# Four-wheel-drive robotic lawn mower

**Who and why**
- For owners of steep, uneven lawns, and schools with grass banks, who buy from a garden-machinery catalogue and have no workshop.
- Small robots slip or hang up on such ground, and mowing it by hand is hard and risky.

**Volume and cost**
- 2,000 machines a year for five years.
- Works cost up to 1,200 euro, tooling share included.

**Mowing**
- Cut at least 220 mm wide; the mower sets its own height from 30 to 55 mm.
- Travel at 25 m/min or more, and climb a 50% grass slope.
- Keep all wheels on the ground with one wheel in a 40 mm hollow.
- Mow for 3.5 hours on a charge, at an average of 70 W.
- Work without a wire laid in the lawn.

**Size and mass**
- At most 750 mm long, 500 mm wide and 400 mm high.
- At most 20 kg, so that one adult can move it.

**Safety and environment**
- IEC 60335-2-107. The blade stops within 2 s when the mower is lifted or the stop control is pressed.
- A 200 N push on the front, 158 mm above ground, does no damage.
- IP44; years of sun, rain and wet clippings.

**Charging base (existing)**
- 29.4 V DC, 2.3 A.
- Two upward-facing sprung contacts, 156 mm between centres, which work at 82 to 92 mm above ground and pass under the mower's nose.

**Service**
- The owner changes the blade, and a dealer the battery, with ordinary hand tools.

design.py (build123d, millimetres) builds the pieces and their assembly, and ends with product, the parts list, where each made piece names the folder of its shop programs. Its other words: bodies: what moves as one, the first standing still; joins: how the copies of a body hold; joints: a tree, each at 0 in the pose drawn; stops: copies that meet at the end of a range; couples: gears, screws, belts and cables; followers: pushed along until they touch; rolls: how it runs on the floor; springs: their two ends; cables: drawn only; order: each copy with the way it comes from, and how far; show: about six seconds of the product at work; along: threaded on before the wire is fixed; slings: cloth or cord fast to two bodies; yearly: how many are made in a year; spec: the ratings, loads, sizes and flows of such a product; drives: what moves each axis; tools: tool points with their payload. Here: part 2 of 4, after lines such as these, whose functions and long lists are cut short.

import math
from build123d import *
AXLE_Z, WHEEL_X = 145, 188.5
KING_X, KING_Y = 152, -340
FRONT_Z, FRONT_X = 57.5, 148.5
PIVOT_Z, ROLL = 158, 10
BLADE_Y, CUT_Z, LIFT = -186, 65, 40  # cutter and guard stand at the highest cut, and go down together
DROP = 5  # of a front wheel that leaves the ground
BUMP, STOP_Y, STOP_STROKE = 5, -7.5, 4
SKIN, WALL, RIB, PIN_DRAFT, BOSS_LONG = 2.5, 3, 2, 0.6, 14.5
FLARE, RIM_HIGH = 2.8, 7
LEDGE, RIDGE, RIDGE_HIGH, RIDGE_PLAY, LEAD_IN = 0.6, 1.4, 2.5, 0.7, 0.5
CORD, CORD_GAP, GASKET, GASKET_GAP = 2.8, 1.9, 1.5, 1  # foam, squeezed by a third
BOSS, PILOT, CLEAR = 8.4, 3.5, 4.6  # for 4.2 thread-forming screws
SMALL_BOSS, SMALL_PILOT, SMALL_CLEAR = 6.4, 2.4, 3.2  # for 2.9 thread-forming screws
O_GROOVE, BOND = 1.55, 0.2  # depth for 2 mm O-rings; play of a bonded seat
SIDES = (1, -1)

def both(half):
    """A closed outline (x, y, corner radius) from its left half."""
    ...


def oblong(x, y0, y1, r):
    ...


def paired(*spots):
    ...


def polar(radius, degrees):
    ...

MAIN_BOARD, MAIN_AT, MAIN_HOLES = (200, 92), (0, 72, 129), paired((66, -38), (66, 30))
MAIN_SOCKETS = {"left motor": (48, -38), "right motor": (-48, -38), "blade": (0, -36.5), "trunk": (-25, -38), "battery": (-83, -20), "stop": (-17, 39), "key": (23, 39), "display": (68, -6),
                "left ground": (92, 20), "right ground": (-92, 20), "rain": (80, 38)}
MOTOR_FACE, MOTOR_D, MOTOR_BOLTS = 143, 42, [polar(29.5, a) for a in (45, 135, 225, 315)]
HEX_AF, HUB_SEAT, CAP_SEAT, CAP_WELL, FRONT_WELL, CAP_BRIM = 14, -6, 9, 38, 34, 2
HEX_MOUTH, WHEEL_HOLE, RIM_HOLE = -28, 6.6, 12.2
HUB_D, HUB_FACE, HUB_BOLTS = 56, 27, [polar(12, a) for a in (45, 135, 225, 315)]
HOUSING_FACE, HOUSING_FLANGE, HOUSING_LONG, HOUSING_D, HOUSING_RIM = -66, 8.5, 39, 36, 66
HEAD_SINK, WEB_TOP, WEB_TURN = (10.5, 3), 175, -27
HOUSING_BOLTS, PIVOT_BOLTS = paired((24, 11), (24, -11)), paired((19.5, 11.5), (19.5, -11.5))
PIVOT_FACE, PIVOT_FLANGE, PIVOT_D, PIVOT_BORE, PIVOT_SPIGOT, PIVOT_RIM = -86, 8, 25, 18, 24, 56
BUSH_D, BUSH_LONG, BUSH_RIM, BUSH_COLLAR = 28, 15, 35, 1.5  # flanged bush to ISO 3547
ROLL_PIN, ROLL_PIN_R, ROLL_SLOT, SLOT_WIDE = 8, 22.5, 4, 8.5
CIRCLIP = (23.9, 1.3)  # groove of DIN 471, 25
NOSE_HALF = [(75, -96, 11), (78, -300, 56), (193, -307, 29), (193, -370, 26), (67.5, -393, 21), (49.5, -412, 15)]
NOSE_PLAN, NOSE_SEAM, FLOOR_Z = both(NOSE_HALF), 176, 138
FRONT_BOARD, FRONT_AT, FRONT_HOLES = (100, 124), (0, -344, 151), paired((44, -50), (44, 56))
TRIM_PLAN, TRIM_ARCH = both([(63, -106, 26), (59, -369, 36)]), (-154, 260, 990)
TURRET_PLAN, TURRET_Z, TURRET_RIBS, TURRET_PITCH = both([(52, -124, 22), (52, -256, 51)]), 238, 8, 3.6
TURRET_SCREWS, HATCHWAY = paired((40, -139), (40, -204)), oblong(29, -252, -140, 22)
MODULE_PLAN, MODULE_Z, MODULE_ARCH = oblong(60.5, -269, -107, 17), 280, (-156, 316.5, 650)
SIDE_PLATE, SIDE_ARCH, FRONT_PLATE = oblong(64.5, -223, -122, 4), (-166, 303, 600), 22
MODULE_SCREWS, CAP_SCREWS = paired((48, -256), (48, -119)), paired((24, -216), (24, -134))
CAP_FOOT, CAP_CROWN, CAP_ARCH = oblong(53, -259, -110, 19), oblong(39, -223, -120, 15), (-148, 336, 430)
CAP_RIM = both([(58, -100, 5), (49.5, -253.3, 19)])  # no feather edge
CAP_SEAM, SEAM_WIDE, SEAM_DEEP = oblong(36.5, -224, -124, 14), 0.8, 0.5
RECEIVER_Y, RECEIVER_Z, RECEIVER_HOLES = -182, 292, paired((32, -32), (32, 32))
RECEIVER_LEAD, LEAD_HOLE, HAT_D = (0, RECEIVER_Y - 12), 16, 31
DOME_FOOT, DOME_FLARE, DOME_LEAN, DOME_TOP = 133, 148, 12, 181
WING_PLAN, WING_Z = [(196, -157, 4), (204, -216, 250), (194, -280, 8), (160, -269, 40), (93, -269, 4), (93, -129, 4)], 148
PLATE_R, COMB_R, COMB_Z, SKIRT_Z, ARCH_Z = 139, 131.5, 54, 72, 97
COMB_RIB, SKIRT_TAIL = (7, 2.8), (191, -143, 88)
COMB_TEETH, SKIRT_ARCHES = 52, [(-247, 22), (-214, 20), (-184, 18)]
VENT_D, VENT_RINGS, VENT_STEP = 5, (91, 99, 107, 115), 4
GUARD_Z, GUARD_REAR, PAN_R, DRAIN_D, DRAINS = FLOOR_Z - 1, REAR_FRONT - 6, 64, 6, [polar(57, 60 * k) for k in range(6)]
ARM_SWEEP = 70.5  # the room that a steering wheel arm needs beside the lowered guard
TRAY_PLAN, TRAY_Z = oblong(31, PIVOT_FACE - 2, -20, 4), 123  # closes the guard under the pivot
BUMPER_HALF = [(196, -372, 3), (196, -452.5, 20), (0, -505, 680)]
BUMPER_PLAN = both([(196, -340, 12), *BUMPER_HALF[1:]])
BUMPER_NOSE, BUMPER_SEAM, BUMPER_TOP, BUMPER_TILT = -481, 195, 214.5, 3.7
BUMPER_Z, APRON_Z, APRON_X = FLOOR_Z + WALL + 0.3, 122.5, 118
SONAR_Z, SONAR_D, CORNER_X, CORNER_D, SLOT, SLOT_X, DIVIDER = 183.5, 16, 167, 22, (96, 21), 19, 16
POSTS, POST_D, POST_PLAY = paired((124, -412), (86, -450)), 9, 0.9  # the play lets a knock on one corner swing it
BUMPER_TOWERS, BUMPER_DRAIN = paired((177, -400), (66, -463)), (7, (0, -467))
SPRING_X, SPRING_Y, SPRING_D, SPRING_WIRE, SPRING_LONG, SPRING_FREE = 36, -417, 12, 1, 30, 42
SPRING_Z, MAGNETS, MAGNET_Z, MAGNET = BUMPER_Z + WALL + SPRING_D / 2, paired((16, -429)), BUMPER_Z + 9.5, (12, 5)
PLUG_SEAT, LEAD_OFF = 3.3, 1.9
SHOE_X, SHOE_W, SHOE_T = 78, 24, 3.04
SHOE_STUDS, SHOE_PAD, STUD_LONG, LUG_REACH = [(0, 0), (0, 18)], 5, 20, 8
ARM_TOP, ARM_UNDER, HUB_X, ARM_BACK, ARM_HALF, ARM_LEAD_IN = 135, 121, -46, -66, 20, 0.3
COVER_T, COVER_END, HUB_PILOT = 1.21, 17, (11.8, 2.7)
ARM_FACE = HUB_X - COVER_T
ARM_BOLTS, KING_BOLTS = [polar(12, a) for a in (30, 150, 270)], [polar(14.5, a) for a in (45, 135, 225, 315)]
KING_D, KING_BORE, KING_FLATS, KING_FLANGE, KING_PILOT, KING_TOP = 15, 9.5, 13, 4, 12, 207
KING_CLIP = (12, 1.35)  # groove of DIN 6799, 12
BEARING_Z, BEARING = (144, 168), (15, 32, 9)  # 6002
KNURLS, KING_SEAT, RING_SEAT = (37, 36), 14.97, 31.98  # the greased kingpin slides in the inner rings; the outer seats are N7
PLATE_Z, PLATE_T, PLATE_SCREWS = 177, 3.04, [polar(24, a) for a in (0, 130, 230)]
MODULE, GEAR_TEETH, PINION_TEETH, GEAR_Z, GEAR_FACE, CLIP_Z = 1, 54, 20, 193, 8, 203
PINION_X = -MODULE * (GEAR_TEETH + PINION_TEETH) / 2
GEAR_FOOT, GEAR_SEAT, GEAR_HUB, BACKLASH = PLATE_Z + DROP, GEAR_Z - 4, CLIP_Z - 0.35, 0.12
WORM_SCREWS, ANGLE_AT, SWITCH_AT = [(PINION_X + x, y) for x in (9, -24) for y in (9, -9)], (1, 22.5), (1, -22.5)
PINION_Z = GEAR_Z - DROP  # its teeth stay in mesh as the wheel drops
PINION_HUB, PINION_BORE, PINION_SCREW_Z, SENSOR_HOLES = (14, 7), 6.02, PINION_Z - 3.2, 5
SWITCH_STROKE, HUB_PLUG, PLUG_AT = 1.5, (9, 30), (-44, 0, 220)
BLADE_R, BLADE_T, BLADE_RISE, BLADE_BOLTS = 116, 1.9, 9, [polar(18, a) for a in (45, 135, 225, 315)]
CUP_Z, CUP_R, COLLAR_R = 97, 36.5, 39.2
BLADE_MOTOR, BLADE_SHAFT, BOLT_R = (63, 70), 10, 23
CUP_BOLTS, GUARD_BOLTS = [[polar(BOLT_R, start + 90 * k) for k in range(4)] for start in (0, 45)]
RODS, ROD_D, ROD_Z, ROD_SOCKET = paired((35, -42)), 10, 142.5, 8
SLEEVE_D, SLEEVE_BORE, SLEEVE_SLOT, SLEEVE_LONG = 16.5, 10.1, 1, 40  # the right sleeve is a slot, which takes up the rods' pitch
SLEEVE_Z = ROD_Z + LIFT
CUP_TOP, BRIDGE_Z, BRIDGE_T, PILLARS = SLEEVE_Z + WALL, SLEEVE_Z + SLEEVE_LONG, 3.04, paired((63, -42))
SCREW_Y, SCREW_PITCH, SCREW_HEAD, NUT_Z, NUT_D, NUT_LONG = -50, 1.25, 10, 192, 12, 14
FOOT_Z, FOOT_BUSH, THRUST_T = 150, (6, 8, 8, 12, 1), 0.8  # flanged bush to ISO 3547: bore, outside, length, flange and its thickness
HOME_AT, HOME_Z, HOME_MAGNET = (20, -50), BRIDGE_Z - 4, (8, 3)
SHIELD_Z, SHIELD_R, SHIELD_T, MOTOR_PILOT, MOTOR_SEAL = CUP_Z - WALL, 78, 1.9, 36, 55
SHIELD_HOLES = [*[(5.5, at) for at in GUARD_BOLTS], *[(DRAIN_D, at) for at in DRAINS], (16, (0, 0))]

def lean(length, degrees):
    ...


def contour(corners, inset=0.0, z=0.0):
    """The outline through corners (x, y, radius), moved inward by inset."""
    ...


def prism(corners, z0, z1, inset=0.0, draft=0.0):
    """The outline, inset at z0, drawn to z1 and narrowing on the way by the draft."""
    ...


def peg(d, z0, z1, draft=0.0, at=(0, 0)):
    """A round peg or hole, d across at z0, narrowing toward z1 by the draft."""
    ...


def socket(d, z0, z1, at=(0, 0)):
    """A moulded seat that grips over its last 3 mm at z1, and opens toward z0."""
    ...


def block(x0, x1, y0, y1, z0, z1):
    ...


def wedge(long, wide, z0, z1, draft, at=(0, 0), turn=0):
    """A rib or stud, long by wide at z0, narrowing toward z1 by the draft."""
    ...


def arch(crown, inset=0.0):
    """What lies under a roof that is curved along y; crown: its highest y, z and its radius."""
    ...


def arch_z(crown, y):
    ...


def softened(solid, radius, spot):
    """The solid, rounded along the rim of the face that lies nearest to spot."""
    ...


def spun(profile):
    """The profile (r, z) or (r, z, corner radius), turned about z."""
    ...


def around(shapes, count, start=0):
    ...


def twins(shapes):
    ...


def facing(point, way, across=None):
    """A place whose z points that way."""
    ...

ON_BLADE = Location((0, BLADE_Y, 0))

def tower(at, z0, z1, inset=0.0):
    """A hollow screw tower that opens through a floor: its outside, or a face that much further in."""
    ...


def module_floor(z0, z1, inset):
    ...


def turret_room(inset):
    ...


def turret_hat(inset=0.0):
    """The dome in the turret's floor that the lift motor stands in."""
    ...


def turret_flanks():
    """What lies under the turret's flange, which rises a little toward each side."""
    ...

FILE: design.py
def make_turret():
    floor = MODULE_Z + SKIN
    posts = [(x, RECEIVER_Y + y) for x, y in RECEIVER_HOLES]
    rib = lambda z: Solid.make_loft([contour(TURRET_PLAN, inset, z + dz) for inset, dz in ((2, -1.5), (0, -0.4), (0, 0.4), (2, 1.5))], ruled=True)
    levels = [MODULE_Z - 2 - k * TURRET_PITCH for k in range(TURRET_RIBS)]
    with BuildPart() as turret:
        add(prism(TURRET_PLAN, TURRET_Z + GASKET_GAP, MODULE_Z + 1, 1.6))
        add([rib(z) - arch(TRIM_ARCH, -0.3) for z in levels if z > arch_z(TRIM_ARCH, -256) + 2])
        add(module_floor(MODULE_Z - 1, floor, SKIN + 0.3) - turret_flanks())
        add(turret_hat())
        add([turret_room(SKIN), turret_hat(SKIN)], mode=Mode.SUBTRACT)
        add([peg(BOSS - 0.4, TURRET_Z, MODULE_Z + 1, -0.5, at) for at in TURRET_SCREWS])
        add([peg(SMALL_BOSS, RECEIVER_Z, MODULE_Z + 1, -1, at) for at in posts])
        add(peg(LEAD_HOLE + 4, floor + 3, MODULE_Z + 1, -1, RECEIVER_LEAD))  # seat of the lead's bush
        add([hole for at in TURRET_SCREWS for hole in (peg(PILOT, TURRET_Z, TURRET_Z + BOSS_LONG, PIN_DRAFT, at), peg(5, floor, TURRET_Z + BOSS_LONG + RIB, 1, at))], mode=Mode.SUBTRACT)
        add([peg(SMALL_PILOT, RECEIVER_Z, floor, PIN_DRAFT, at) for at in posts], mode=Mode.SUBTRACT)
        add([peg(LEAD_HOLE, floor + 3, MODULE_Z, -PIN_DRAFT, RECEIVER_LEAD), *[peg(SMALL_CLEAR, MODULE_Z, floor, 0, at) for at in MODULE_SCREWS]], mode=Mode.SUBTRACT)
    return turret.part


def frame_body(inset=0.0):
    shell = (prism(MODULE_PLAN, MODULE_Z - bool(inset), 325, inset, 1) & arch(MODULE_ARCH, inset)).solid()
    plates = (prism(SIDE_PLATE, MODULE_Z - bool(inset), 310, inset, 1) & arch(SIDE_ARCH, inset)).solid()
    return softened(shell, 3 - inset, (0, -190, 400)) + softened(plates, 0 if inset else 1.2, (0, -190, 400))


def make_module_frame():
    floor, nose = MODULE_Z + SKIN, MODULE_PLAN[1][1]
    seats = [(at, arch_z(MODULE_ARCH, at[1])) for at in CAP_SCREWS]
    with BuildPart() as frame:
        add(frame_body())
        add(facing((0, nose + 1.2, MODULE_Z), (0, -1, 0)) * prism([(x * FRONT_PLATE / 2, y * FRONT_PLATE, 0.5 + 2 * y) for x, y in ((1, 0), (1, 1), (-1, 1), (-1, 0))], 0, 2.5).rotate(Axis.X, -1).translate((0, 0.05, 0)))
        add(frame_body(SKIN), mode=Mode.SUBTRACT)
        add([peg(SMALL_BOSS - 0.4, floor, 320, -0.5, at) & frame_body(SKIN / 2) for at in MODULE_SCREWS])
        add([peg(SMALL_BOSS + 1, z - 3.5, z + 1, 2, at) for at, z in seats])
        add([peg(SMALL_PILOT + 0.1, floor, min(floor + 24, arch_z(MODULE_ARCH, at[1]) - WALL), PIN_DRAFT, at) for at in MODULE_SCREWS], mode=Mode.SUBTRACT)
        add([peg(SMALL_CLEAR, z - 4, z + 2, 0, at) for at, z in seats], mode=Mode.SUBTRACT)
    return frame.part


def cap_body(inset=0.0):
    low, high = arch_z(MODULE_ARCH, CAP_FOOT[1][1]) - 2, CAP_ARCH[1] - 2.5
    foot, crown = [Location((0, plan[1][1], z - 0.55 * inset), (2.7, 0, 0)) * contour([(x, y - plan[1][1], r) for x, y, r in plan], 0.9 * inset) for plan, z in ((CAP_FOOT, low), (CAP_CROWN, high))]
    return (Solid.make_loft([foot, crown], ruled=True) & arch(CAP_ARCH, inset)).solid()


def make_antenna_cap():
    seats = [(at, arch_z(MODULE_ARCH, at[1]) + 1) for at in CAP_SCREWS]
    lines = [block(x - 0.6, x + 0.6, -270, -220, 290, 345) for x in range(-24, 25, 8)]
    lines += [block(side * 30, side * 60, y - 0.6, y + 0.6, 290, 345) for side in SIDES for y in range(-213, -128, 7)]
    lines += [Location((side * 25, -209, 0), (0, 0, side * turn)) * block(-0.6, 0.6, -60, -12, 290, 345) for side in SIDES for turn in (14, 30, 48, 68)]
    with BuildPart() as cap:
        add(softened(cap_body(), 2.5, (0, -180, 400)) & prism(CAP_RIM, 300, 340))
        add([cap_body(SKIN), arch(MODULE_ARCH, -0.1)], mode=Mode.SUBTRACT)
        add([peg(SMALL_BOSS, z, 340, -0.5, at) & arch(CAP_ARCH, SKIN / 2) for at, z in seats])
        add([peg(SMALL_PILOT, z, arch_z(CAP_ARCH, at[1]) - WALL, PIN_DRAFT, at) for at, z in seats], mode=Mode.SUBTRACT)
        add(((prism(CAP_FOOT, 300, 340, -2) - prism(CAP_CROWN, 280, 350, -3.5) - cap_body(0.7) - arch(MODULE_ARCH, -1.5)) & Compound(lines)).solids(), mode=Mode.SUBTRACT)
        add(prism(CAP_SEAM, 320, 340) - prism(CAP_SEAM, 320, 340, SEAM_WIDE) - arch(CAP_ARCH, SEAM_DEEP), mode=Mode.SUBTRACT)
    return cap.part


# ---- Guard
def guard_side(inset=0.0):
    """The dome and wing on the left of the spine."""
    low, foot = GUARD_Z - WALL - bool(inset), DOME_FOOT - inset
    roof = Location((78, BLADE_Y, DOME_TOP), (5, 12.5, 0)) * block(-300, 300, -300, 300, -inset, 200)
    flank = [(0, low), (DOME_FLARE + 0.4 - inset, low), (DOME_FLARE - inset, WING_Z - 1 - inset), (foot, WING_Z + 1 - inset, 9 - 2 * inset), (foot - lean(90, DOME_LEAN), WING_Z + 91), (0, WING_Z + 91)]
    dome = (ON_BLADE * Rot(0, 0, 180) * spun(flank) - roof).solid()
    wing = prism(WING_PLAN, low, WING_Z - inset, inset, 2)
    trough = prism(both([(NOSE_HALF[0][0], -20, 5), *NOSE_HALF[1:]]), low - 1, 230, -FLARE - 0.6 - inset, -0.8)
    shape = softened(dome, 4 - inset, (0, BLADE_Y, 400)) + softened(wing, 0 if inset else 2, (180, -216, 400))
    return (shape & block(40, 300, -400, 0, 0, 300)) - trough - peg(2 * (ARM_SWEEP + inset), low - 1, WING_Z + 2, -1, (KING_X, KING_Y))


def guard_vents():
    """Holes in the dome, slots down its flank and holes in the wing, on the left."""
    turns = [VENT_STEP * k for k in range(-11, 12)]
    holes = [at for r in VENT_RINGS for a in turns if (at := polar(r, a))[0] > 87]
    holes += [at for row in range(5) for k in range(-9, 2) if (at := polar(190 - 7.5 * row, 2.9 * k + 1.45 * (row % 2) + 1.5))[1] > -80 and at[1] < 16 - 13 * row]
    slot = prism([(140, 2.2, 0.5), (120.5, 2.2, 2), (120.5, -2.2, 2), (140, -2.2, 0.5)], WING_Z + 9, 200, 0, -0.5)
    return [ON_BLADE * peg(VENT_D, GUARD_Z, 200, 0, at) for at in holes], [ON_BLADE * Rot(0, 0, a) * slot for a in turns[1:-1]]


def comb_gap(wide, z0, z1):
    """An arched gap between two teeth, cut along x."""
    return facing((0, 0, 0), (1, 0, 0)) * prism([(wide / 2 + 0.5, z0 - 2, 0.5), (wide / 2 - 0.5, z1, wide / 2 - 1), (0.5 - wide / 2, z1, wide / 2 - 1), (-wide / 2 - 0.5, z0 - 2, 0.5)], -14, 14)


def skirt_tail_room():
    return wedge(WALL, 60, WING_Z, SKIRT_Z, 0.5, (SKIRT_TAIL[0], WING_PLAN[0][1]))


def make_guard():
    """It hangs on the blade motor, so that the comb stays 11 below the blade at every height."""
    under, back, (_, tip, knee) = GUARD_Z - WALL, WING_PLAN[0][1], SKIRT_TAIL
    holes, slots = guard_vents()
    gaps = [Pos(200, y, 0) * comb_gap(wide, SKIRT_Z, ARCH_Z) for y, wide in SKIRT_ARCHES]
    skirt = prism(WING_PLAN, under, SKIRT_Z, 0, 0.5) - prism(WING_PLAN, under, SKIRT_Z - 1, WALL, -0.5)
    skirt -= [wedge(200, 300, 40, under - 12, 1, (84, -216)), wedge(100, 300, 40, FLOOR_Z, 1, (92, -216)), wedge(40, 30, 40, ARCH_Z - 4, 1, (171, -285)), *gaps]
    side_view = [(back - 1.5, SKIRT_Z), (tip, SKIRT_Z), (tip - 0.1, SKIRT_Z + 4), (back + 0.8, knee), (back - 0.3, under + 6), (back - 1.5, under + 6)]
    tail = Solid.extrude(Face(Wire.make_polygon([(0, y, z) for y, z in side_view])), (300, 0, 0)) & skirt_tail_room()
    comb = ON_BLADE * spun([(COMB_R - 1.05, COMB_Z), (COMB_R + 1.05, COMB_Z), (COMB_R + 1.75, under), (COMB_R - 1.75, under)])
    comb += wedge(96, 3.3, under, COMB_Z, 0.4, (0, GUARD_REAR - 1.85))  # closes it along the guard's rear edge
    comb -= [ON_BLADE * gap for gap in around([Pos(COMB_R, 0, 0) * comb_gap(9, COMB_Z, COMB_Z + 15)], COMB_TEETH, 180 / COMB_TEETH)]
    ribs = lambda z, draft: [ON_BLADE * Rot(0, 0, -360 * k / COMB_TEETH) * wedge(*COMB_RIB, under, z, draft, (COMB_R + COMB_RIB[0] / 2, 0)) for k in range(COMB_TEETH // 2 + 1)]
    ring = ON_BLADE * spun([(COMB_R - 1.75, under), (COMB_R + 1.75, under), (COMB_R + 1.95, WING_Z + 6), (COMB_R - 1.95, WING_Z + 6)])
    roots = (ring + ribs(WING_Z + 6, -0.5)) & guard_side(WALL / 2) & block(0, 300, -400, 0, under, 200)
    with BuildPart() as guard:
        add([ON_BLADE * peg(2 * PLATE_R, under, GUARD_Z), prism(oblong(138, -150, GUARD_REAR, 6), under, GUARD_Z), *twins([guard_side()])])
        add(twins([guard_side(WALL)]), mode=Mode.SUBTRACT)
        add([*twins([skirt, tail, roots]), comb, *ribs(COMB_Z, 0.5)])
        add([ON_BLADE * peg(2 * (PAN_R + WALL), under + 1, SHIELD_Z, 3), prism(TRAY_PLAN, under + 1, TRAY_Z - WALL, -WALL, 2)])
        add([ON_BLADE * peg(2 * PAN_R, GUARD_Z, CUP_Z, 3), prism(TRAY_PLAN, GUARD_Z, TRAY_Z, 0, 2), block(-200, 200, GUARD_REAR, 0, 0, 300)], mode=Mode.SUBTRACT)
        add([ON_BLADE * peg(d, SHIELD_Z, CUP_Z, 0, at) for d, at in [*SHIELD_HOLES[:-1], *[(HEAD_SINK[0], at) for at in CUP_BOLTS], (MOTOR_PILOT + 0.3, (0, 0))]], mode=Mode.SUBTRACT)
        add(twins([*holes, *slots]), mode=Mode.SUBTRACT)
    return guard.part


# ---- Bumper
def bumper_slope(z, y0=-200):
    """What lies above a plane that rises toward the rear from height z at the bumper's nose."""
    return Location((0, BUMPER_NOSE, z), (BUMPER_TILT, 0, 0)) * block(-300, 300, y0, 300, 0, 200)


def bumper_tower_z(at):
    return round(BUMPER_TOP + lean(at[1] - BUMPER_NOSE, BUMPER_TILT) - SKIN - BOSS_LONG, 1)


def bumper_wall(inset=0.0):
    return prism(BUMPER_PLAN, 212, APRON_Z - bool(inset), inset + 0.3, 1.5)


def nose_room(z0, z1, spread, draft):
    """The room that the wing takes as the bumper gives way, and all behind it."""
    ahead = [(x, y - BUMP, r) for x, y, r in both([(220, -300, 5), (220, NOSE_HALF[3][1] + 5, 5), *NOSE_HALF[4:]])]
    return prism(ahead, z0, z1, -spread, draft)


def corner_place(side):
    """Where a corner sensor stands in the bumper's face."""
    radius, turn = BUMPER_HALF[2][2], math.degrees(math.asin(CORNER_X / BUMPER_HALF[2][2]))
    way = Vector(*polar(1, side * turn - 90))
    return facing(Vector(0, BUMPER_NOSE + radius, SONAR_Z) + way * (radius - 1.2), tuple(way), polar(1, side * turn))


ON_SLOT = facing((0, BUMPER_NOSE, SONAR_Z), (0, -1, 0))
SLOT_PLAN = oblong(SLOT[0] / 2, -SLOT[1] / 2, SLOT[1] / 2, SLOT[1] / 2 - 0.5)


def bumper_moulding():
    floor, spring_end = BUMPER_Z + WALL, SPRING_Y - SPRING_LONG
    nest = [(SLOT[0] / 2 + RIB + 1.7, SONAR_Z + 3), (28, SONAR_Z - SLOT[1] / 2 - RIB - 0.7)]
    apron = [(-220, 90, 1), (-220, BUMPER_Z - 2, 1), (-APRON_X - 14, BUMPER_Z - 2, 16), (-APRON_X + 2, APRON_Z + 0.5, 16), (APRON_X - 2, APRON_Z + 0.5, 16), (APRON_X + 14, BUMPER_Z - 2, 16), (220, BUMPER_Z - 2, 1), (220, 90, 1)]
    with BuildPart() as face:
        add(bumper_wall())
        add((prism(BUMPER_PLAN, 212, 185, -0.6, 1.5) & bumper_slope(BUMPER_SEAM - 3)))
        add([bumper_wall(WALL) & block(-300, 300, -600, 0, floor, 300), prism(BUMPER_PLAN, BUMPER_Z, APRON_Z - 1, WALL + 2.3, -0.6), bumper_slope(BUMPER_SEAM)], mode=Mode.SUBTRACT)
        add([facing((0, -300, 0), (0, -1, 0)) * prism(apron, 0, 250), nose_room(110, 215, FLARE + 0.2, -0.8)], mode=Mode.SUBTRACT)
        add([wedge(19, 2 * BUMP + 7, floor + 1, BUMPER_Z - 1, 0, (side * SPRING_X, SPRING_Y + 0.5)) for side in SIDES], mode=Mode.SUBTRACT)
        add([tower(at, BUMPER_Z, bumper_tower_z(at)) for at in BUMPER_TOWERS])
        add([wedge(17, SKIN, BUMPER_Z + 1, floor + 15, 0.5, (side * SPRING_X, spring_end - SKIN / 2 + 0.1)) for side in SIDES])
        add([wedge(RIB, 16, BUMPER_Z + 1, floor + 15, 0.5, (side * SPRING_X + dx, spring_end + 6)) for side in SIDES for dx in (-7.5, 7.5)])
        add([peg(MAGNET[0] + 4, MAGNET_Z + MAGNET[1], BUMPER_Z + 1, -1, at) for at in MAGNETS])
        add([wedge(1.6, 9, z, BUMPER_Z + 1, -0.5, (side * x, BUMPER_NOSE + 6)) & bumper_wall(1) for side in SIDES for x, z in nest])  # locate the sensor insert
        add([tower(at, BUMPER_Z, bumper_tower_z(at), SKIN) for at in BUMPER_TOWERS], mode=Mode.SUBTRACT)
        add([peg(CLEAR, bumper_tower_z(at), bumper_tower_z(at) - 5, 0, at) for at in BUMPER_TOWERS], mode=Mode.SUBTRACT)
        add([shape for at in MAGNETS for shape in (peg(MAGNET[0] + BOND, MAGNET_Z, MAGNET_Z + MAGNET[1], -PIN_DRAFT, at), peg(MAGNET[0] - 2, MAGNET_Z, floor, 1, at))], mode=Mode.SUBTRACT)
        add([Pos(x, y, 0) * prism(oblong(POST_D / 2 + POST_PLAY, -POST_D / 2 - BUMP, POST_D / 2, POST_D / 2 + 0.3), BUMPER_Z, floor) for x, y in POSTS], mode=Mode.SUBTRACT)
        add(ON_SLOT * prism(SLOT_PLAN, -9, 5), mode=Mode.SUBTRACT)
    return face.part


def make_bumper_face():
    with BuildPart() as face:
        add(bumper_moulding())
        add([corner_place(side) * peg(CORNER_D, -6, 5) for side in SIDES], mode=Mode.SUBTRACT)
        add(peg(BUMPER_DRAIN[0], BUMPER_Z, BUMPER_Z + WALL, 0, BUMPER_DRAIN[1]), mode=Mode.SUBTRACT)
    return face.part


def bumper_cap_body(inset=0.0):
    shell = (prism(BUMPER_PLAN, 184, 240, inset, 2) - bumper_slope(BUMPER_TOP - inset)).solid()
    return softened(shell, 5 - inset, (0, -430, 400))


def make_bumper_cap():
    with BuildPart() as cap:
        add(bumper_cap_body() & bumper_slope(BUMPER_SEAM))
        add([bumper_cap_body(SKIN), nose_room(184, 240, 1, 0)], mode=Mode.SUBTRACT)
        add([peg(BOSS - 0.4, bumper_tower_z(at), 235, -0.5, at) - bumper_slope(BUMPER_TOP - SKIN / 2) for at in BUMPER_TOWERS])
        add([wedge(1.4, 14, BUMPER_Z + WALL + SPRING_D + 1, 235, -0.5, (side * SPRING_X, SPRING_Y - 18)) - bumper_slope(BUMPER_TOP - SKIN / 2) for side in SIDES])  # keep the springs down
        add([peg(PILOT, bumper_tower_z(at), bumper_tower_z(at) + BOSS_LONG, PIN_DRAFT, at) for at in BUMPER_TOWERS], mode=Mode.SUBTRACT)
    return cap.part


def make_sensor_insert():
    with BuildPart() as insert:
        add(ON_SLOT * prism(SLOT_PLAN, 0, -13, -RIB - 0.6, 2))
        add([ON_SLOT * prism(SLOT_PLAN, 1, -11, -0.2, 3), prism(BUMPER_PLAN, 205, 150, -20) - bumper_wall(WALL)], mode=Mode.SUBTRACT)
        add(ON_SLOT * (wedge(DIVIDER, 60, -12, -4, 34) & prism(SLOT_PLAN, 0, -13, -1.2, 2)))
        add(ON_SLOT * (wedge(DIVIDER - 3.5, 60, -13, -6, 34) & prism(SLOT_PLAN, -14, -5, 1, 2)), mode=Mode.SUBTRACT)
        add([ON_SLOT * peg(SONAR_D + 3.6, -12, -6.5, 2, (side * SLOT_X, 0)) for side in SIDES])
        add([ON_SLOT * socket(SONAR_D + 0.25, -6, -13, (side * SLOT_X, 0)) for side in SIDES], mode=Mode.SUBTRACT)
    return insert.part


def make_sensor_plug():
    r, bore = CORNER_D / 2 + 0.25, SONAR_D / 2 - 0.2
    with BuildPart() as plug:
        add(spun([(bore, -0.1), (bore + 1.1, -0.1), (bore + 1.3, -0.8), (r, -0.8), (r, -PLUG_SEAT), (r + 1.5, -PLUG_SEAT), (r + 1.5, -PLUG_SEAT - 2), (bore + 2, -PLUG_SEAT - 2), (bore + 1.8, -11), (bore, -11)]))
    return plug.part


SHOE_TAIL, SHOE_KNEE, SHOE_LEG, SHOE_FOOT, SHOE_SLANT, SHOE_BEND, SHOE_HOLE = 26, 12, 53, 24, 65, 3.5, 4
SHOE_TAPER = [(SHOE_W / 2, 8), (6, SHOE_TAIL)]  # leaves the wheel arm room to swing


def make_charging_shoe():
    with BuildPart() as shoe:
        with BuildSketch(Plane.YZ):
            with BuildLine():
                knee = Vector(-SHOE_KNEE, -SHOE_T / 2)
                heel = knee - Vector(*polar(SHOE_LEG, SHOE_SLANT))
                FilletPolyline((SHOE_TAIL, -SHOE_T / 2), knee, heel, heel + Vector(SHOE_FOOT, 0), radius=SHOE_BEND + SHOE_T / 2)
            trace(line_width=SHOE_T)
        extrude(amount=SHOE_W / 2, both=True)
        with BuildSketch():
            Polygon(*SHOE_TAPER[::-1], (SHOE_W / 2, SHOE_TAIL), align=None)
            mirror(about=Plane.YZ)
        extrude(amount=SHOE_T, dir=(0, 0, -1), mode=Mode.SUBTRACT)
        add([peg(SHOE_HOLE, 1, -SHOE_T - 1, 0, at) for at in SHOE_STUDS], mode=Mode.SUBTRACT)
    return shoe.part


# ---- Wheel arm: the origin lies on the ground under the kingpin, x runs outward
def arm_leg(inset=0.0, x0=ARM_FACE, x1=ARM_BACK):
    plan = [(ARM_HALF, ARM_TOP + 1.2, 2), (-ARM_HALF, ARM_TOP + 1.2, 2), (-ARM_HALF, FRONT_Z - ARM_HALF, ARM_HALF - 0.5), (ARM_HALF, FRONT_Z - ARM_HALF, ARM_HALF - 0.5)]
    return facing((0, 0, 0), (1, 0, 0)) * prism(plan, x0, x1 + inset, inset, 2)


def arm_casting():
    """The arm as it leaves the die, with stock on top."""
    along = facing((0, 0, 0), (1, 0, 0))
    hub, end, half = facing((0, 0, FRONT_Z), (1, 0, 0)), ARM_HALF - 1, ARM_HALF - WALL
    hollow = both([(half, ARM_TOP - 6.6, 2), (half, FRONT_Z - half, half - 0.5)])
    with BuildPart() as arm:
        add(softened(arm_leg(), 5, (-100, 0, 80)))
        bar = along * prism([(ARM_HALF, ARM_TOP + 1.2, 2), (-ARM_HALF, ARM_TOP + 1.2, 2), (-ARM_HALF, ARM_UNDER, 1), (ARM_HALF, ARM_UNDER, 1)], ARM_FACE, end, 0, 0.8)
        add(bar & prism([(end - 0.1, 21, 19), (end - 0.1, -21, 19), (-60, -21, 1), (-60, 21, 1)], 100, 145))
        add([along * prism(hollow, ARM_FACE, ARM_BACK + WALL, 0, 2), along * prism(hollow, ARM_FACE, end + 1, 0, -PIN_DRAFT)], mode=Mode.SUBTRACT)
        add([hub * Location((*at, 0), (0, 0, turn)) * prism(oblong(6, -6, 14, 5.9), ARM_FACE, ARM_BACK + 2, 0, -2) & arm_leg(1) for at, turn in zip(ARM_BOLTS, (-90, 90, 180))])
        add([shape for at in ARM_BOLTS for shape in (hub * peg(8.2, ARM_FACE - 4, ARM_BACK - 1, -1.5, at), hub * peg(4.5, ARM_FACE - 4, ARM_FACE + 1, -2, at))], mode=Mode.SUBTRACT)
    return arm.part


def make_wheel_arm():
    with BuildPart() as arm:
        add(arm_casting())
        add(block(-80, 40, -30, 30, ARM_TOP, 150), mode=Mode.SUBTRACT)
        with Locations((0, 0, ARM_TOP)):
            CounterSinkHole(KING_PILOT / 2, KING_PILOT / 2 + ARM_LEAD_IN, 9, 90)
            with Locations(*KING_BOLTS):
                Hole(2, 9)
    return arm.part


COVER_HALF = ARM_HALF - 1
COVER_HOLES = [(HUB_PILOT[0] + 0.4, (0, 0)), *[(4.5, at) for at in ARM_BOLTS]]


def make_arm_cover():
    """Shuts the channel of the hub motor's lead toward the tyre."""
    x, z = ARM_FACE + COVER_T / 2, ARM_UNDER - COVER_T / 2
    with BuildPart() as cover:
        with BuildSketch(Plane.XZ):
            with BuildLine():
                FilletPolyline((x, FRONT_Z - COVER_HALF), (x, z), (COVER_END, z), radius=1.5 * COVER_T)
            trace(line_width=COVER_T)
        extrude(amount=COVER_HALF, both=True)
        ends = [edge for edge in cover.edges() if abs(edge.length - COVER_T) < 0.01 and (edge.center().Z < FRONT_Z or edge.center().X > 0)]
        fillet(ends, COVER_HALF - 1)
        add([facing((ARM_FACE, 0, FRONT_Z), (1, 0, 0)) * peg(d, 0, COVER_T, 0, at) for d, at in COVER_HOLES], mode=Mode.SUBTRACT)
    return cover.part


# ---- Steering: the origin lies on the ground under the kingpin
KINGPIN = [(KING_PILOT / 2 - 0.5, ARM_TOP - 3), (KING_PILOT / 2 - 0.02, ARM_TOP - 2.5), (KING_PILOT / 2 - 0.02, ARM_TOP), (18.5, ARM_TOP), (18.5, ARM_TOP + KING_FLANGE), (10, ARM_TOP + KING_FLANGE), (10, BEARING_Z[0]), (KING_SEAT / 2, BEARING_Z[0]), (KING_SEAT / 2, KING_TOP - 0.5), (KING_D / 2 - 0.5, KING_TOP)]


def make_kingpin():
    with BuildPart() as pin:
        with BuildSketch(Plane.XZ):
            Polygon((0, KINGPIN[0][1]), *KINGPIN, (0, KING_TOP), align=None)
            with Locations((KING_CLIP[0] / 2, CLIP_Z)):
                Rectangle(3, KING_CLIP[1], align=Align.MIN, mode=Mode.SUBTRACT)
        revolve(axis=Axis.Z)
        add([block(side * KING_FLATS / 2, side * 10, -10, 10, GEAR_SEAT, KING_TOP) for side in SIDES], mode=Mode.SUBTRACT)
        add([peg(KING_BORE, ARM_TOP - 4, KING_TOP), mouth(KING_BORE, KINGPIN[0][1], 1), *[peg(4.5, ARM_TOP, ARM_TOP + KING_FLANGE, 0, at) for at in KING_BOLTS]], mode=Mode.SUBTRACT)
    return pin.part


SLEEVE_FOOT, RING_SHOULDER = BEARING_Z[0] - 1.5, 29
BEARING_SLEEVE = [(KNURLS[1] / 2 - 0.5, PLATE_Z), (KNURLS[1] / 2, PLATE_Z - 1), (KNURLS[1] / 2, BEARING_Z[0] + 10), (KNURLS[0] / 2, BEARING_Z[0] + 8), (KNURLS[0] / 2, BEARING_Z[0]), (20, BEARING_Z[0]), (20, SLEEVE_FOOT)]
RING_SEATS = [[(RING_SEAT / 2 + 0.4, end), (RING_SEAT / 2, end + way * 0.4), (RING_SEAT / 2, stop)] for end, way, stop in ((PLATE_Z, -1, BEARING_Z[1]), (SLEEVE_FOOT, 1, BEARING_Z[0] + BEARING[2]))]


def make_bearing_sleeve():
    upper, lower = RING_SEATS
    with BuildPart() as sleeve:
        with BuildSketch(Plane.XZ):
            Polygon(*BEARING_SLEEVE, *lower, (RING_SHOULDER / 2, lower[-1][1]), (RING_SHOULDER / 2, upper[-1][1]), *upper[::-1], align=None)
        revolve(axis=Axis.Z)
    return sleeve.part


def gear_outline(teeth, z):
    """Involute teeth at 20 degrees, the first on the x axis."""
    pitch = MODULE * teeth / 2
    base, root, tip = pitch * math.cos(math.radians(20)), pitch - 1.25 * MODULE, pitch + MODULE
    unwound = lambda r: math.sqrt(max(r * r / base ** 2 - 1, 0)) - math.acos(min(base / r, 1))
    half = lambda r: math.degrees((math.pi * MODULE / 2 - BACKLASH) / (2 * pitch) + unwound(pitch) - unwound(r))
    spot = lambda r, a: (*polar(r, a), z)
    edges = []
    for a in (360 * k / teeth for k in range(teeth)):
        edges += [Edge.make_three_point_arc(*[spot(r, a - half(r)) for r in (root, pitch, tip)]), Edge.make_line(spot(tip, a - half(tip)), spot(tip, a + half(tip))),
                  Edge.make_three_point_arc(*[spot(r, a + half(r)) for r in (tip, pitch, root)]), Edge.make_line(spot(root, a + half(root)), spot(root, a + 360 / teeth - half(root)))]
    return Face(Wire(edges))


def flatted(hole, flats, z0, z1):
    """The hole with flats at these distances along x, from z1 on, opening toward z0 by the pins' draft."""
    return hole - [wedge(20, 40, z1, z0, PIN_DRAFT, (x + math.copysign(10, x), 0)) for x in flats]


def make_steering_gear():
    top, hub = GEAR_Z + GEAR_FACE, GEAR_HUB
    with BuildPart() as gear:
        extrude(gear_outline(GEAR_TEETH, GEAR_Z), GEAR_FACE, (0, 0, 1))
        add(peg(46, top, GEAR_Z + SKIN, 2), mode=Mode.SUBTRACT)
        add(spun([(0, GEAR_FOOT), (9.8, GEAR_FOOT), (9.9, GEAR_FOOT + 2), (9.9, GEAR_FOOT + 5), (10.6, GEAR_FOOT + 5), (10.7, GEAR_Z), (10.2, GEAR_Z + 1), (10, hub), (0, hub)]))
        add(around([wedge(15, 1.6, GEAR_Z + 1, top - 1, 1, (16.5, 0))], 6))
        add(flatted(peg(KING_D + 0.22, hub, GEAR_FOOT, -PIN_DRAFT), [side * (KING_FLATS / 2 + 0.06) for side in SIDES], GEAR_SEAT, hub), mode=Mode.SUBTRACT)
    return gear.part


def shaft_end(d, z0, z1):
    """A round shaft with a lead-in at z1."""
    return spun([(0, z0), (d / 2, z0), (d / 2, z1 + math.copysign(LEAD_IN, z0 - z1)), (d / 2 - LEAD_IN, z1), (0, z1)])


def d_shaft(d, z0, z1, flat=0.5):
    return shaft_end(d, z0, z1) - block(d / 2 - flat, d, -d, d, z0, z1)


def mouth(d, z, way):
    """The lead-in of a bore that runs that way from z."""
    return peg(d + 2 * LEAD_IN, z, z + way * 2 * LEAD_IN, 45)


def make_steering_pinion():
    foot = PINION_Z - PINION_HUB[1]
    with BuildPart() as pinion:
        extrude(gear_outline(PINION_TEETH, PINION_Z), GEAR_FACE + DROP, (0, 0, 1))
        add(peg(PINION_HUB[0], PINION_Z, foot))
        add([peg(PINION_BORE, foot, GEAR_Z + GEAR_FACE), mouth(PINION_BORE, foot, 1), facing((0, 0, PINION_SCREW_Z), (1, 0, 0)) * peg(4, 0, PINION_HUB[0] / 2)], mode=Mode.SUBTRACT)
    return pinion.part


STEERING_PLATE = [(30.5, 12, 6), (12, 29, 6), (-20, 29, 6), (-32, 16, 6), (-68, 16, 4), (-68, -16, 4), (-32, -16, 6), (-20, -29, 6), (12, -29, 6), (30.5, -12, 6)]

SENSOR_SCREWS, SENSOR_PEGS = [[(x + side * SENSOR_HOLES, y) for x, y in (ANGLE_AT, SWITCH_AT)] for side in SIDES]
STEERING_HOLES = [(29, (0, 0)), (12.2, (PINION_X, 0)), *[(3.8, at) for at in PLATE_SCREWS], *[(3.4, at) for at in WORM_SCREWS + SENSOR_PEGS], *[(3, at) for at in SENSOR_SCREWS]]


def make_steering_plate():
    with BuildPart() as plate:
        with BuildSketch(Plane.XY.offset(PLATE_Z)):
            add(Face(contour(STEERING_PLATE)))
            for d, at in STEERING_HOLES:
                with Locations(at):
                    Circle(d / 2, mode=Mode.SUBTRACT)
        extrude(amount=PLATE_T, dir=(0, 0, 1))
    return plate.part


# ---- Articulation: z runs from each flange's face toward the other half
HOUSING = [(HOUSING_D / 2 - 1, -HOUSING_LONG), (HOUSING_D / 2, -HOUSING_LONG + 1), (HOUSING_D / 2, 0), (HOUSING_RIM / 2, 0), (HOUSING_RIM / 2, HOUSING_FLANGE - 0.5), (HOUSING_RIM / 2 - 0.5, HOUSING_FLANGE)]
SHOULDER = HOUSING_FACE - PIVOT_FACE - HOUSING_FLANGE - BUSH_COLLAR
WASHER_AT = SHOULDER + HOUSING_FLANGE + HOUSING_LONG + 2 * BUSH_COLLAR + 0.25
CIRCLIP_AT, JOURNAL = WASHER_AT + 1.5, PIVOT_D / 2 - 0.03
PIVOT = [(PIVOT_SPIGOT / 2 - 0.5, -6), (PIVOT_SPIGOT / 2, -5.5), (PIVOT_SPIGOT / 2, 0), (PIVOT_RIM / 2, 0), (PIVOT_RIM / 2, PIVOT_FLANGE), (17, PIVOT_FLANGE), (17, SHOULDER), (JOURNAL, SHOULDER), (JOURNAL, CIRCLIP_AT + 3.5), (JOURNAL - 1, CIRCLIP_AT + 4.5)]
SLOT_SWEEP = ROLL - math.degrees((SLOT_WIDE - ROLL_PIN) / 2 / ROLL_PIN_R)


def make_pivot_housing():
    with BuildPart() as housing:
        with BuildSketch(Plane.XZ):
            Polygon(*HOUSING, (BUSH_D / 2 + 0.5, HOUSING_FLANGE), (BUSH_D / 2, HOUSING_FLANGE - 0.5), (BUSH_D / 2, -HOUSING_LONG), align=None)
        revolve(axis=Axis.Z)
        with BuildSketch(Plane.XY.offset(HOUSING_FLANGE)):
            SlotArc(Edge.make_circle(ROLL_PIN_R, start_angle=90 - SLOT_SWEEP, end_angle=90 + SLOT_SWEEP), SLOT_WIDE)
        extrude(amount=-ROLL_SLOT, mode=Mode.SUBTRACT)
        with Locations(*[(*at, HOUSING_FLANGE) for at in HOUSING_BOLTS]):
            CounterBoreHole(2.75, HEAD_SINK[0] / 2, HEAD_SINK[1], HOUSING_FLANGE)
    return housing.part


def make_pivot():
    with BuildPart() as pivot:
        with BuildSketch(Plane.XZ):
            Polygon(*PIVOT, (PIVOT_BORE / 2, PIVOT[-1][1]), (PIVOT_BORE / 2, PIVOT[0][1]), align=None)
            with Locations((CIRCLIP[0] / 2, CIRCLIP_AT)):
                Rectangle(2, CIRCLIP[1], align=Align.MIN, mode=Mode.SUBTRACT)
        revolve(axis=Axis.Z)
        add([peg(ROLL_PIN - 0.03, 0, PIVOT_FLANGE, 0, (0, ROLL_PIN_R)), *[peg(5.5, 0, PIVOT_FLANGE, 0, at) for at in PIVOT_BOLTS]], mode=Mode.SUBTRACT)
    return pivot.part


# ---- Cutter: the origin lies on the ground under the blade's axis
CUP_FLANGE, NUT_TUBE, CUP_WEBS = both([(39.5, -6, 5), (45, -50, 10), (12, SCREW_Y - 12, 12)]), 16, BRIDGE_Z - 3


def spoke(at, d, top):
    """A rib from the cup's wall to a boss of that diameter."""
    start, end = CUP_R - 1, math.hypot(*at) - d / 2 + 1.5
    return Rot(0, 0, math.degrees(math.atan2(at[1], at[0]))) * wedge(end - start, 2.6, CUP_TOP, top, 0.6, ((start + end) / 2, 0))


def cup_moulding():
    wide, nut = CUP_R + lean(CUP_TOP - CUP_Z, 0.6), (0, SCREW_Y)
    front = Location((0, 0, CUP_TOP), (-55, 0, 0)) * block(-60, 60, -80, 80, -80, 0)
    with BuildPart() as cup:
        add(spun([(0, CUP_Z), (CUP_R - 1, CUP_Z), (CUP_R, CUP_Z + 1), (wide, CUP_TOP), (0, CUP_TOP)]))
        add(peg(2 * wide, CUP_TOP, CUP_WEBS, 0.6) & front)
        add([prism(CUP_FLANGE, CUP_TOP, SLEEVE_Z), peg(2 * CUP_R + 8, CUP_TOP, SLEEVE_Z)])
        add([peg(SLEEVE_D, CUP_TOP, BRIDGE_Z, 0.6, at) for at in RODS])
        add(spun([(0, CUP_TOP), (NUT_TUBE / 2 + 2.5, CUP_TOP), (NUT_TUBE / 2 + 2.3, NUT_Z + 4), (NUT_D / 2 + 3.2, NUT_Z + 5), (NUT_D / 2 + 3, NUT_Z + NUT_LONG), (0, NUT_Z + NUT_LONG)]).translate((*nut, 0)))
        add([spoke(at, d, top) for at, d, top in [*[(at, SLEEVE_D, CUP_WEBS) for at in RODS], (nut, NUT_TUBE + 4, NUT_Z + 4)]])
        add(peg(11.5, HOME_Z, CUP_TOP, -0.6, HOME_AT))
        add(peg(2 * (CUP_R - WALL), CUP_Z + WALL, BRIDGE_Z, -0.6), mode=Mode.SUBTRACT)
        add([peg(ROD_D - 1.2, CUP_TOP, z, -0.6, at) for at in RODS for z in (SLEEVE_Z, BRIDGE_Z)], mode=Mode.SUBTRACT)
        add([peg(NUT_D - 0.1, NUT_Z, NUT_Z + NUT_LONG, 0, nut), peg(NUT_TUBE, NUT_Z + 2, SLEEVE_Z, -1, nut)], mode=Mode.SUBTRACT)
        add([peg(HOME_MAGNET[0] + BOND, HOME_Z, HOME_Z - HOME_MAGNET[1], 0, HOME_AT), peg(6.6, HOME_Z - HOME_MAGNET[1], CUP_TOP, 0.6, HOME_AT)], mode=Mode.SUBTRACT)
        add(make_ring(MOTOR_SEAL - 0.6, MOTOR_SEAL + 4.6, CUP_Z + WALL - O_GROOVE, CUP_Z + WALL), mode=Mode.SUBTRACT)
        add([peg(MOTOR_PILOT + 0.2, CUP_Z, CUP_Z + WALL), *[peg(5.5, CUP_Z, CUP_Z + WALL, 0, at) for at in CUP_BOLTS + GUARD_BOLTS]], mode=Mode.SUBTRACT)
    return cup.part


def make_motor_cup():
    with BuildPart() as cup:
        add(cup_moulding())
        with BuildSketch(Plane.XY.offset(SLEEVE_Z)):
            with Locations(RODS[0]):
                Circle(SLEEVE_BORE / 2)
            with Locations(RODS[1]):
                SlotCenterToCenter(SLEEVE_SLOT, SLEEVE_BORE)
        extrude(amount=SLEEVE_LONG, mode=Mode.SUBTRACT)
    return cup.part


def make_shield():
    """Clamps the guard's floor, and takes the motor's heat from its pilot into the blade's wind."""
    with BuildPart() as shield:
        with BuildSketch(Plane.XY.offset(SHIELD_Z)):
            Circle(SHIELD_R)
            for d, at in SHIELD_HOLES:
                with Locations(at):
                    Circle(d / 2, mode=Mode.SUBTRACT)
        extrude(amount=-SHIELD_T)
    return shield.part


KEYWAY = (3, 6.4)  # DIN 6885
BLADE_TOP, HUB_TOP = CUT_Z + BLADE_RISE + BLADE_T, SHIELD_Z - 4
BLADE_HUB = [(7.5, BLADE_TOP - BLADE_T), (7.95, BLADE_TOP - BLADE_T + 0.5), (7.95, BLADE_TOP), (24, BLADE_TOP), (24, BLADE_TOP + 7), (11, BLADE_TOP + 7), (11, HUB_TOP - 0.5), (10.5, HUB_TOP)]


def make_blade_hub():
    with BuildPart() as hub:
        with BuildSketch(Plane.XZ):
            Polygon((0, BLADE_HUB[0][1]), *BLADE_HUB, (0, BLADE_HUB[-1][1]), align=None)
        revolve(axis=Axis.Z)
        add([peg(BLADE_SHAFT, CUT_Z, CUP_Z), mouth(BLADE_SHAFT, HUB_TOP, -1), block(0, KEYWAY[1], -KEYWAY[0] / 2, KEYWAY[0] / 2, CUT_Z, CUP_Z)], mode=Mode.SUBTRACT)
        add([peg(5, BLADE_TOP, BLADE_TOP + 7, 0, at) for at in BLADE_BOLTS], mode=Mode.SUBTRACT)
    return hub.part


BLADE_HALF, BLADE_ROOT, BLADE_BORE, BLADE_KNEE, BLADE_SLANT, BLADE_BEND, BLADE_BEVEL = 15, 20, 16.2, 56, 25, 3, 25
BLADE_ANKLE = BLADE_KNEE + BLADE_RISE / math.tan(math.radians(BLADE_SLANT))
BLADE_EDGE, BLADE_TIP = BLADE_ANKLE + 8, math.sqrt(BLADE_R ** 2 - BLADE_HALF ** 2)


def make_blade():
    middle, root = BLADE_TOP - BLADE_T / 2, BLADE_HALF + BLADE_ROOT
    with BuildPart() as arm:
        with BuildSketch(Plane.XZ):
            with BuildLine():
                FilletPolyline((0, middle), (BLADE_KNEE, middle), (BLADE_ANKLE, middle - BLADE_RISE), (BLADE_TIP, middle - BLADE_RISE), radius=BLADE_BEND + BLADE_T / 2)
            trace(line_width=BLADE_T)
        extrude(amount=BLADE_HALF, both=True)
        add([Location((0, side * BLADE_HALF, CUT_Z), (-side * BLADE_BEVEL, 0, 0)) * block(BLADE_EDGE, BLADE_R, -8, 8, 0, 5) for side in SIDES], mode=Mode.SUBTRACT)
    with BuildPart() as blade:
        add(around([arm.part], 4))
        with BuildSketch(Plane.XY.offset(BLADE_TOP)):
            Rectangle(2 * root, 2 * root)
            with Locations(*paired((root, root), (root, -root))):
                Circle(BLADE_ROOT, mode=Mode.SUBTRACT)
        extrude(amount=-BLADE_T)
        add([peg(BLADE_BORE, CUT_Z, CUP_Z), *[peg(5.5, CUT_Z, CUP_Z, 0, at) for at in BLADE_BOLTS]], mode=Mode.SUBTRACT)
    return blade.part


ROD_LONG, ROD_THREAD = BRIDGE_Z - ROD_Z + ROD_SOCKET, 12


def make_guide_rod():
    with BuildPart() as rod:
        Cylinder(ROD_D / 2, ROD_LONG, align=(Align.CENTER, Align.CENTER, Align.MIN))
        chamfer(rod.edges().filter_by(GeomType.CIRCLE), 0.5)
        add(spun([(r, ROD_LONG - deep) for r, deep in ((0, 0), (2.5, 0), (2.5, ROD_THREAD), (2.1, ROD_THREAD), (2.1, ROD_THREAD + 3), (0, ROD_THREAD + 4.3))]), mode=Mode.SUBTRACT)
    return rod.part


SCREW_FOOT, SCREW_NECK, SCREW_TOP, SET_SCREW_Z = FOOT_Z + FOOT_BUSH[4], NUT_Z + NUT_LONG + 3, BRIDGE_Z - THRUST_T - 0.2, BRIDGE_Z - 5.5
SCREW_END, JOURNAL_R = SCREW_FOOT - FOOT_BUSH[2], FOOT_BUSH[0] / 2 - 0.03
LIFT_SCREW = [(JOURNAL_R - LEAD_IN, SCREW_END), (JOURNAL_R, SCREW_END + LEAD_IN), (JOURNAL_R, SCREW_FOOT), (4, SCREW_FOOT), (4, SCREW_NECK)]


def make_lift_screw():
    with BuildPart() as screw:
        with BuildSketch(Plane.XZ):
            Polygon((0, SCREW_END), *LIFT_SCREW[:-1], (4, SCREW_NECK - 3), (3.1, SCREW_NECK - 3), (3.1, SCREW_NECK), (SCREW_HEAD / 2, SCREW_NECK), (SCREW_HEAD / 2, SCREW_TOP), (2, SCREW_TOP), (2, SCREW_TOP - 7.5), (0, SCREW_TOP - 8.7), align=None)
        revolve(axis=Axis.Z)
        add([mouth(4, SCREW_TOP, -1), facing((0, 0, SET_SCREW_Z), (1, 0, 0)) * peg(3, 0, 6)], mode=Mode.SUBTRACT)
    return screw.part


LIFT_NUT = [(NUT_D / 2 + 1.5, 0), (NUT_D / 2 + 1.5, 2), (NUT_D / 2, 2), (NUT_D / 2, NUT_LONG - 0.6), (NUT_D / 2 - 0.6, NUT_LONG)]


def make_lift_nut():
    with BuildPart() as nut:
        with BuildSketch(Plane.XZ):
            Polygon((4, 0), *LIFT_NUT, (4, NUT_LONG), align=None)
        revolve(axis=Axis.Z)
    return nut.part


BRIDGE_PLAN = both([(69, -32, 5), (69, -51, 5), (14, SCREW_Y - 14, 8)])
LIFT_MOTOR_SCREWS, HOME_SCREW = paired((8.5, SCREW_Y)), (HOME_AT[0], HOME_AT[1] + 2 * SENSOR_HOLES)
BRIDGE_HOLES = [(7.2, (0, SCREW_Y)), *[(5.3, at) for at in RODS], *[(4.5, at) for at in PILLARS], *[(3.4, at) for at in LIFT_MOTOR_SCREWS], (3.4, HOME_AT), (3, HOME_SCREW)]


def make_lift_bridge():
    with BuildPart() as bridge:
        with BuildSketch(Plane.XY.offset(BRIDGE_Z)):
            add(Face(contour(BRIDGE_PLAN)))
            for d, at in BRIDGE_HOLES:
                with Locations(at):
                    Circle(d / 2, mode=Mode.SUBTRACT)
        extrude(amount=BRIDGE_T, dir=(0, 0, 1))
    return bridge.part


def make_bumper_spring():
    with BuildPart() as spring:
        with BuildSketch():
            Circle(SPRING_D / 2)
            Circle(SPRING_D / 2 - SPRING_WIRE, mode=Mode.SUBTRACT)
        extrude(amount=SPRING_LONG)
    return spring.part


# ---- Boards
BOARD_T = 1.6
PEG_D, MAIN_PEGS = 3, [(MAIN_SOCKETS[name][0] + side * reach, MAIN_SOCKETS[name][1] - 2.3) for name, reach in (("battery", 10.9), ("blade", 8)) for side in SIDES]  # of the Mega-Fit sockets


def bare_board(size, holes):
    with BuildPart() as board:
        with BuildSketch():
            RectangleRounded(*size, 3)
            with Locations(*holes):
                Circle(SMALL_CLEAR / 2, mode=Mode.SUBTRACT)
        extrude(amount=BOARD_T)
    return board.part


def make_main_board():
    with BuildPart() as board:
        add(bare_board(MAIN_BOARD, MAIN_HOLES))
        add([peg(PEG_D, 0, BOARD_T, 0, at) for at in MAIN_PEGS], mode=Mode.SUBTRACT)
    return board.part


def make_front_board():
    return bare_board(FRONT_BOARD, FRONT_HOLES)


# ---- Bought parts
def make_tapping(d, long):
    with BuildPart() as screw:
        add(spun([(0, -long), (0.1 * d, -long), (d / 2, 0.8 * d - long), (d / 2, 0), (0.95 * d, 0), (0.95 * d, 0.48 * d), (0.62 * d, 0.83 * d), (0, 0.83 * d)]))
        add([wedge(d, 0.22 * d, 0.83 * d, 0.4 * d, 3, turn=turn) for turn in (0, 90)], mode=Mode.SUBTRACT)
    return screw.part


def socket_screw(d, long, head, key, deep):
    with BuildPart() as screw:
        add(spun([(0, -long), (0.38 * d, -long), (d / 2, 0.12 * d - long), *head, (0, head[-1][1])]))
        with BuildSketch(Plane.XY.offset(head[-1][1])):
            RegularPolygon(key / 2, 6, major_radius=False)
        extrude(amount=-deep, mode=Mode.SUBTRACT)
    return screw.part


def make_button(d, long):
    return socket_screw(d, long, [(d / 2, 0), (0.95 * d, 0), (0.95 * d, 0.08 * d), (0.86 * d, 0.22 * d), (0.4 * d, 0.55 * d)], {3: 2, 4: 2.5, 5: 3}[d], 0.33 * d)


def make_wheel_screw():
    return socket_screw(6, 16, [(3, 0), (5, 0), (5, 5.4), (4.5, 6)], 5, 3.3)


def make_set_screw(d, key):
    return socket_screw(d, 4, [(d / 2, 0)], key, 1.5)


def make_ring(bore, outside, z0, z1):
    with BuildPart() as ring:
        with BuildSketch(Plane.XY.offset(z0)):
            Circle(outside / 2)
            if bore:
                Circle(bore / 2, mode=Mode.SUBTRACT)
        extrude(amount=z1 - z0)
    return ring.part


def make_bearing_ring(bore, outside):
    with BuildPart() as ring:
        add(make_ring(bore, outside, 0, BEARING[2]))
        chamfer(ring.edges().filter_by(GeomType.CIRCLE), 0.3)
    return ring.part


def make_lock_nut():
    with BuildPart() as nut:
        add([make_nut(4, 7, 3.2), make_ring(4, 6.4, 3.2, 5)])
    return nut.part


def make_nut(d, flats, high):
    with BuildPart() as nut:
        with BuildSketch():
            RegularPolygon(flats / 2, 6, major_radius=False)
            Circle(d / 2, mode=Mode.SUBTRACT)
        extrude(amount=high)
    return nut.part


def flanged_bush(bore, outside, long, rim, collar):
    r, inside = outside / 2 + 0.02, bore / 2 + 0.04
    with BuildPart() as bush:
        add(spun([(inside + collar / 3, collar), (rim / 2, collar), (rim / 2, 0), (r, 0), (r, 1 - long), (r - 0.5, -long), (inside, -long), (inside, collar * 2 / 3)]))
    return bush.part


def make_pivot_bush():
    return flanged_bush(PIVOT_D, BUSH_D, BUSH_LONG, BUSH_RIM, BUSH_COLLAR)


def make_foot_bush():
    bore, outside, long, rim, collar = FOOT_BUSH
    return flanged_bush(bore, outside, long - collar, rim, collar)


def make_stud():
    with BuildPart() as stud:
        add(shaft_end(4, 0, STUD_LONG))
    return stud.part


def make_ring_lug():
    with BuildPart() as lug:
        add([make_ring(4.3, 8, 0, 0.8), block(-2, 2, 3, 7.3, 0, 0.8), block(-2, 2, 6.5, 7.3, 0, 3), peg(4, 3, 10, 0, (0, LUG_REACH))])
    return lug.part


def make_o_ring(bore):
    with BuildPart() as ring:
        Torus(bore / 2 + 1, 1)
    return ring.part


def make_cord(plan, inset):
    path = contour(plan, inset)
    with BuildPart() as cord:
        add(Solid.sweep(Face(Wire.make_circle(CORD / 2, Plane(path @ 0, z_dir=path % 0))), path))
    return cord.part


def make_turret_seal():
    with BuildPart() as strip:
        add(prism(TURRET_PLAN, TURRET_Z, TURRET_Z + GASKET, 1))
        add(prism(TURRET_PLAN, TURRET_Z, TURRET_Z + GASKET, 4), mode=Mode.SUBTRACT)
    return strip.part


def make_clip(groove, outside, thick, mouth):
    with BuildPart() as clip:
        add(make_ring(groove, outside, 0, thick))
        add(block(0, outside, -mouth / 2, mouth / 2, 0, thick), mode=Mode.SUBTRACT)
    return clip.part


def make_rear_gearmotor():
    with BuildPart() as case:
        add(spun([(0, -105), (20, -105), (21, -104), (21, -62), (20.5, -62), (20.5, -58), (21, -58), (21, 0), (36, 0), (36, 5), (14, 5), (14, 16), (6.05, 16), (6.05, -14), (0, -14)]))
        add([peg(5.5, 0, 5, 0, at) for at in MOTOR_BOLTS], mode=Mode.SUBTRACT)
    return case.part


HEX_START, HEX_END = WHEEL_X + HEX_MOUTH - MOTOR_FACE, WHEEL_X + HUB_SEAT - 0.3 - MOTOR_FACE


def make_rear_shaft():
    with BuildPart() as shaft:
        add([peg(12, -13.9, HEX_START), peg(20, 16.1, HEX_START)])
        with BuildSketch(Plane.XY.offset(HEX_START)):
            RegularPolygon(HEX_AF / 2, 6, major_radius=False)
        extrude(amount=HEX_END - HEX_START)
        chamfer(shaft.edges().group_by(Axis.Z)[-1], LEAD_IN)
        add(peg(6, HEX_END, HEX_END - 14), mode=Mode.SUBTRACT)
    return shaft.part


HUB_LONG = FRONT_X - KING_X + HUB_FACE - HUB_X


def make_hub_axle():
    with BuildPart() as axle:
        add([shaft_end(HUB_PILOT[0], 0, -HUB_PILOT[1]), peg(36, 0, 8), peg(17, 8, 55)])
        add([peg(4, 0, 8, 0, at) for at in ARM_BOLTS], mode=Mode.SUBTRACT)
    return axle.part


def make_hub_shell():
    with BuildPart() as shell:
        add(spun([(8.55, 8.5), (HUB_D / 2, 8.5, 2), (HUB_D / 2, HUB_LONG, 2), (6, HUB_LONG), (6, HUB_LONG + 2.5), (0, HUB_LONG + 2.5), (0, 55.1), (8.55, 55.1)]))
        add([peg(4, HUB_LONG, HUB_LONG - 9, 0, at) for at in HUB_BOLTS], mode=Mode.SUBTRACT)
    return shell.part


def make_steering_motor():
    with BuildPart() as case:
        add([block(PINION_X + 15, PINION_X - 31, -16, 16, PLATE_Z - 22, PLATE_Z), peg(12, PLATE_Z, PLATE_Z + 1.5, 0, (PINION_X, 0))])
        add(facing((PINION_X - 31, 0, PLATE_Z - 12.5), (-1, 0, 0)) * peg(24, 0, 31))
        add([peg(6.1, PLATE_Z - 15, PLATE_Z + 2, 0, (PINION_X, 0)), *[peg(3, PLATE_Z, PLATE_Z - 6, 0, at) for at in WORM_SCREWS]], mode=Mode.SUBTRACT)
    return case.part


def make_steering_shaft():
    seat = PINION_Z - PINION_HUB[1]
    with BuildPart() as shaft:
        add([peg(6, PLATE_Z - 14.9, seat), peg(9, PLATE_Z + 1.6, seat), d_shaft(6, seat, GEAR_Z + GEAR_FACE)])
    return shaft.part


def make_field_sensor():
    with BuildPart() as sensor:
        Box(18, 10, 5, align=(Align.CENTER, Align.CENTER, Align.MIN))
        add(peg(3, 0, -2.5, 0, (-SENSOR_HOLES, 0)))
        add(peg(3.2, 0, 5, 0, (SENSOR_HOLES, 0)), mode=Mode.SUBTRACT)
    return sensor.part


SWITCH_TOP = GEAR_Z - DROP + SWITCH_STROKE - PLATE_Z - PLATE_T


def make_drop_switch():
    with BuildPart() as case:
        add([make_field_sensor(), peg(4, 5, 7)])
        add([peg(3.6, 1, 4), peg(2.6, 4, 7)], mode=Mode.SUBTRACT)
    return case.part


def make_switch_plunger():
    with BuildPart() as plunger:
        add(spun([(0, 1.5 + SWITCH_STROKE), (1.7, 1.5 + SWITCH_STROKE), (1.7, 4), (1.25, 4), (1.25, SWITCH_TOP, 0.6), (0, SWITCH_TOP)]))
    return plunger.part


MOTOR_SEAT, LIFT_SEAT, MOTOR_SOCKET = CUP_Z + WALL, BRIDGE_Z + BRIDGE_T, (16, 14)


def make_blade_motor():
    r, top = BLADE_MOTOR[0] / 2, MOTOR_SEAT + BLADE_MOTOR[1]
    with BuildPart() as case:
        add(spun([(7.05, SHIELD_Z), (MOTOR_PILOT / 2 - LEAD_IN, SHIELD_Z), (MOTOR_PILOT / 2, SHIELD_Z + LEAD_IN), (MOTOR_PILOT / 2, MOTOR_SEAT), (r, MOTOR_SEAT, 1), (r, top, 3), (0, top), (0, top - 10), (7.05, top - 10)]))
        add(peg(MOTOR_SOCKET[0], top, top + MOTOR_SOCKET[1]))
        add([peg(5, MOTOR_SEAT, MOTOR_SEAT + 10, 0, at) for at in CUP_BOLTS + GUARD_BOLTS], mode=Mode.SUBTRACT)
    return case.part
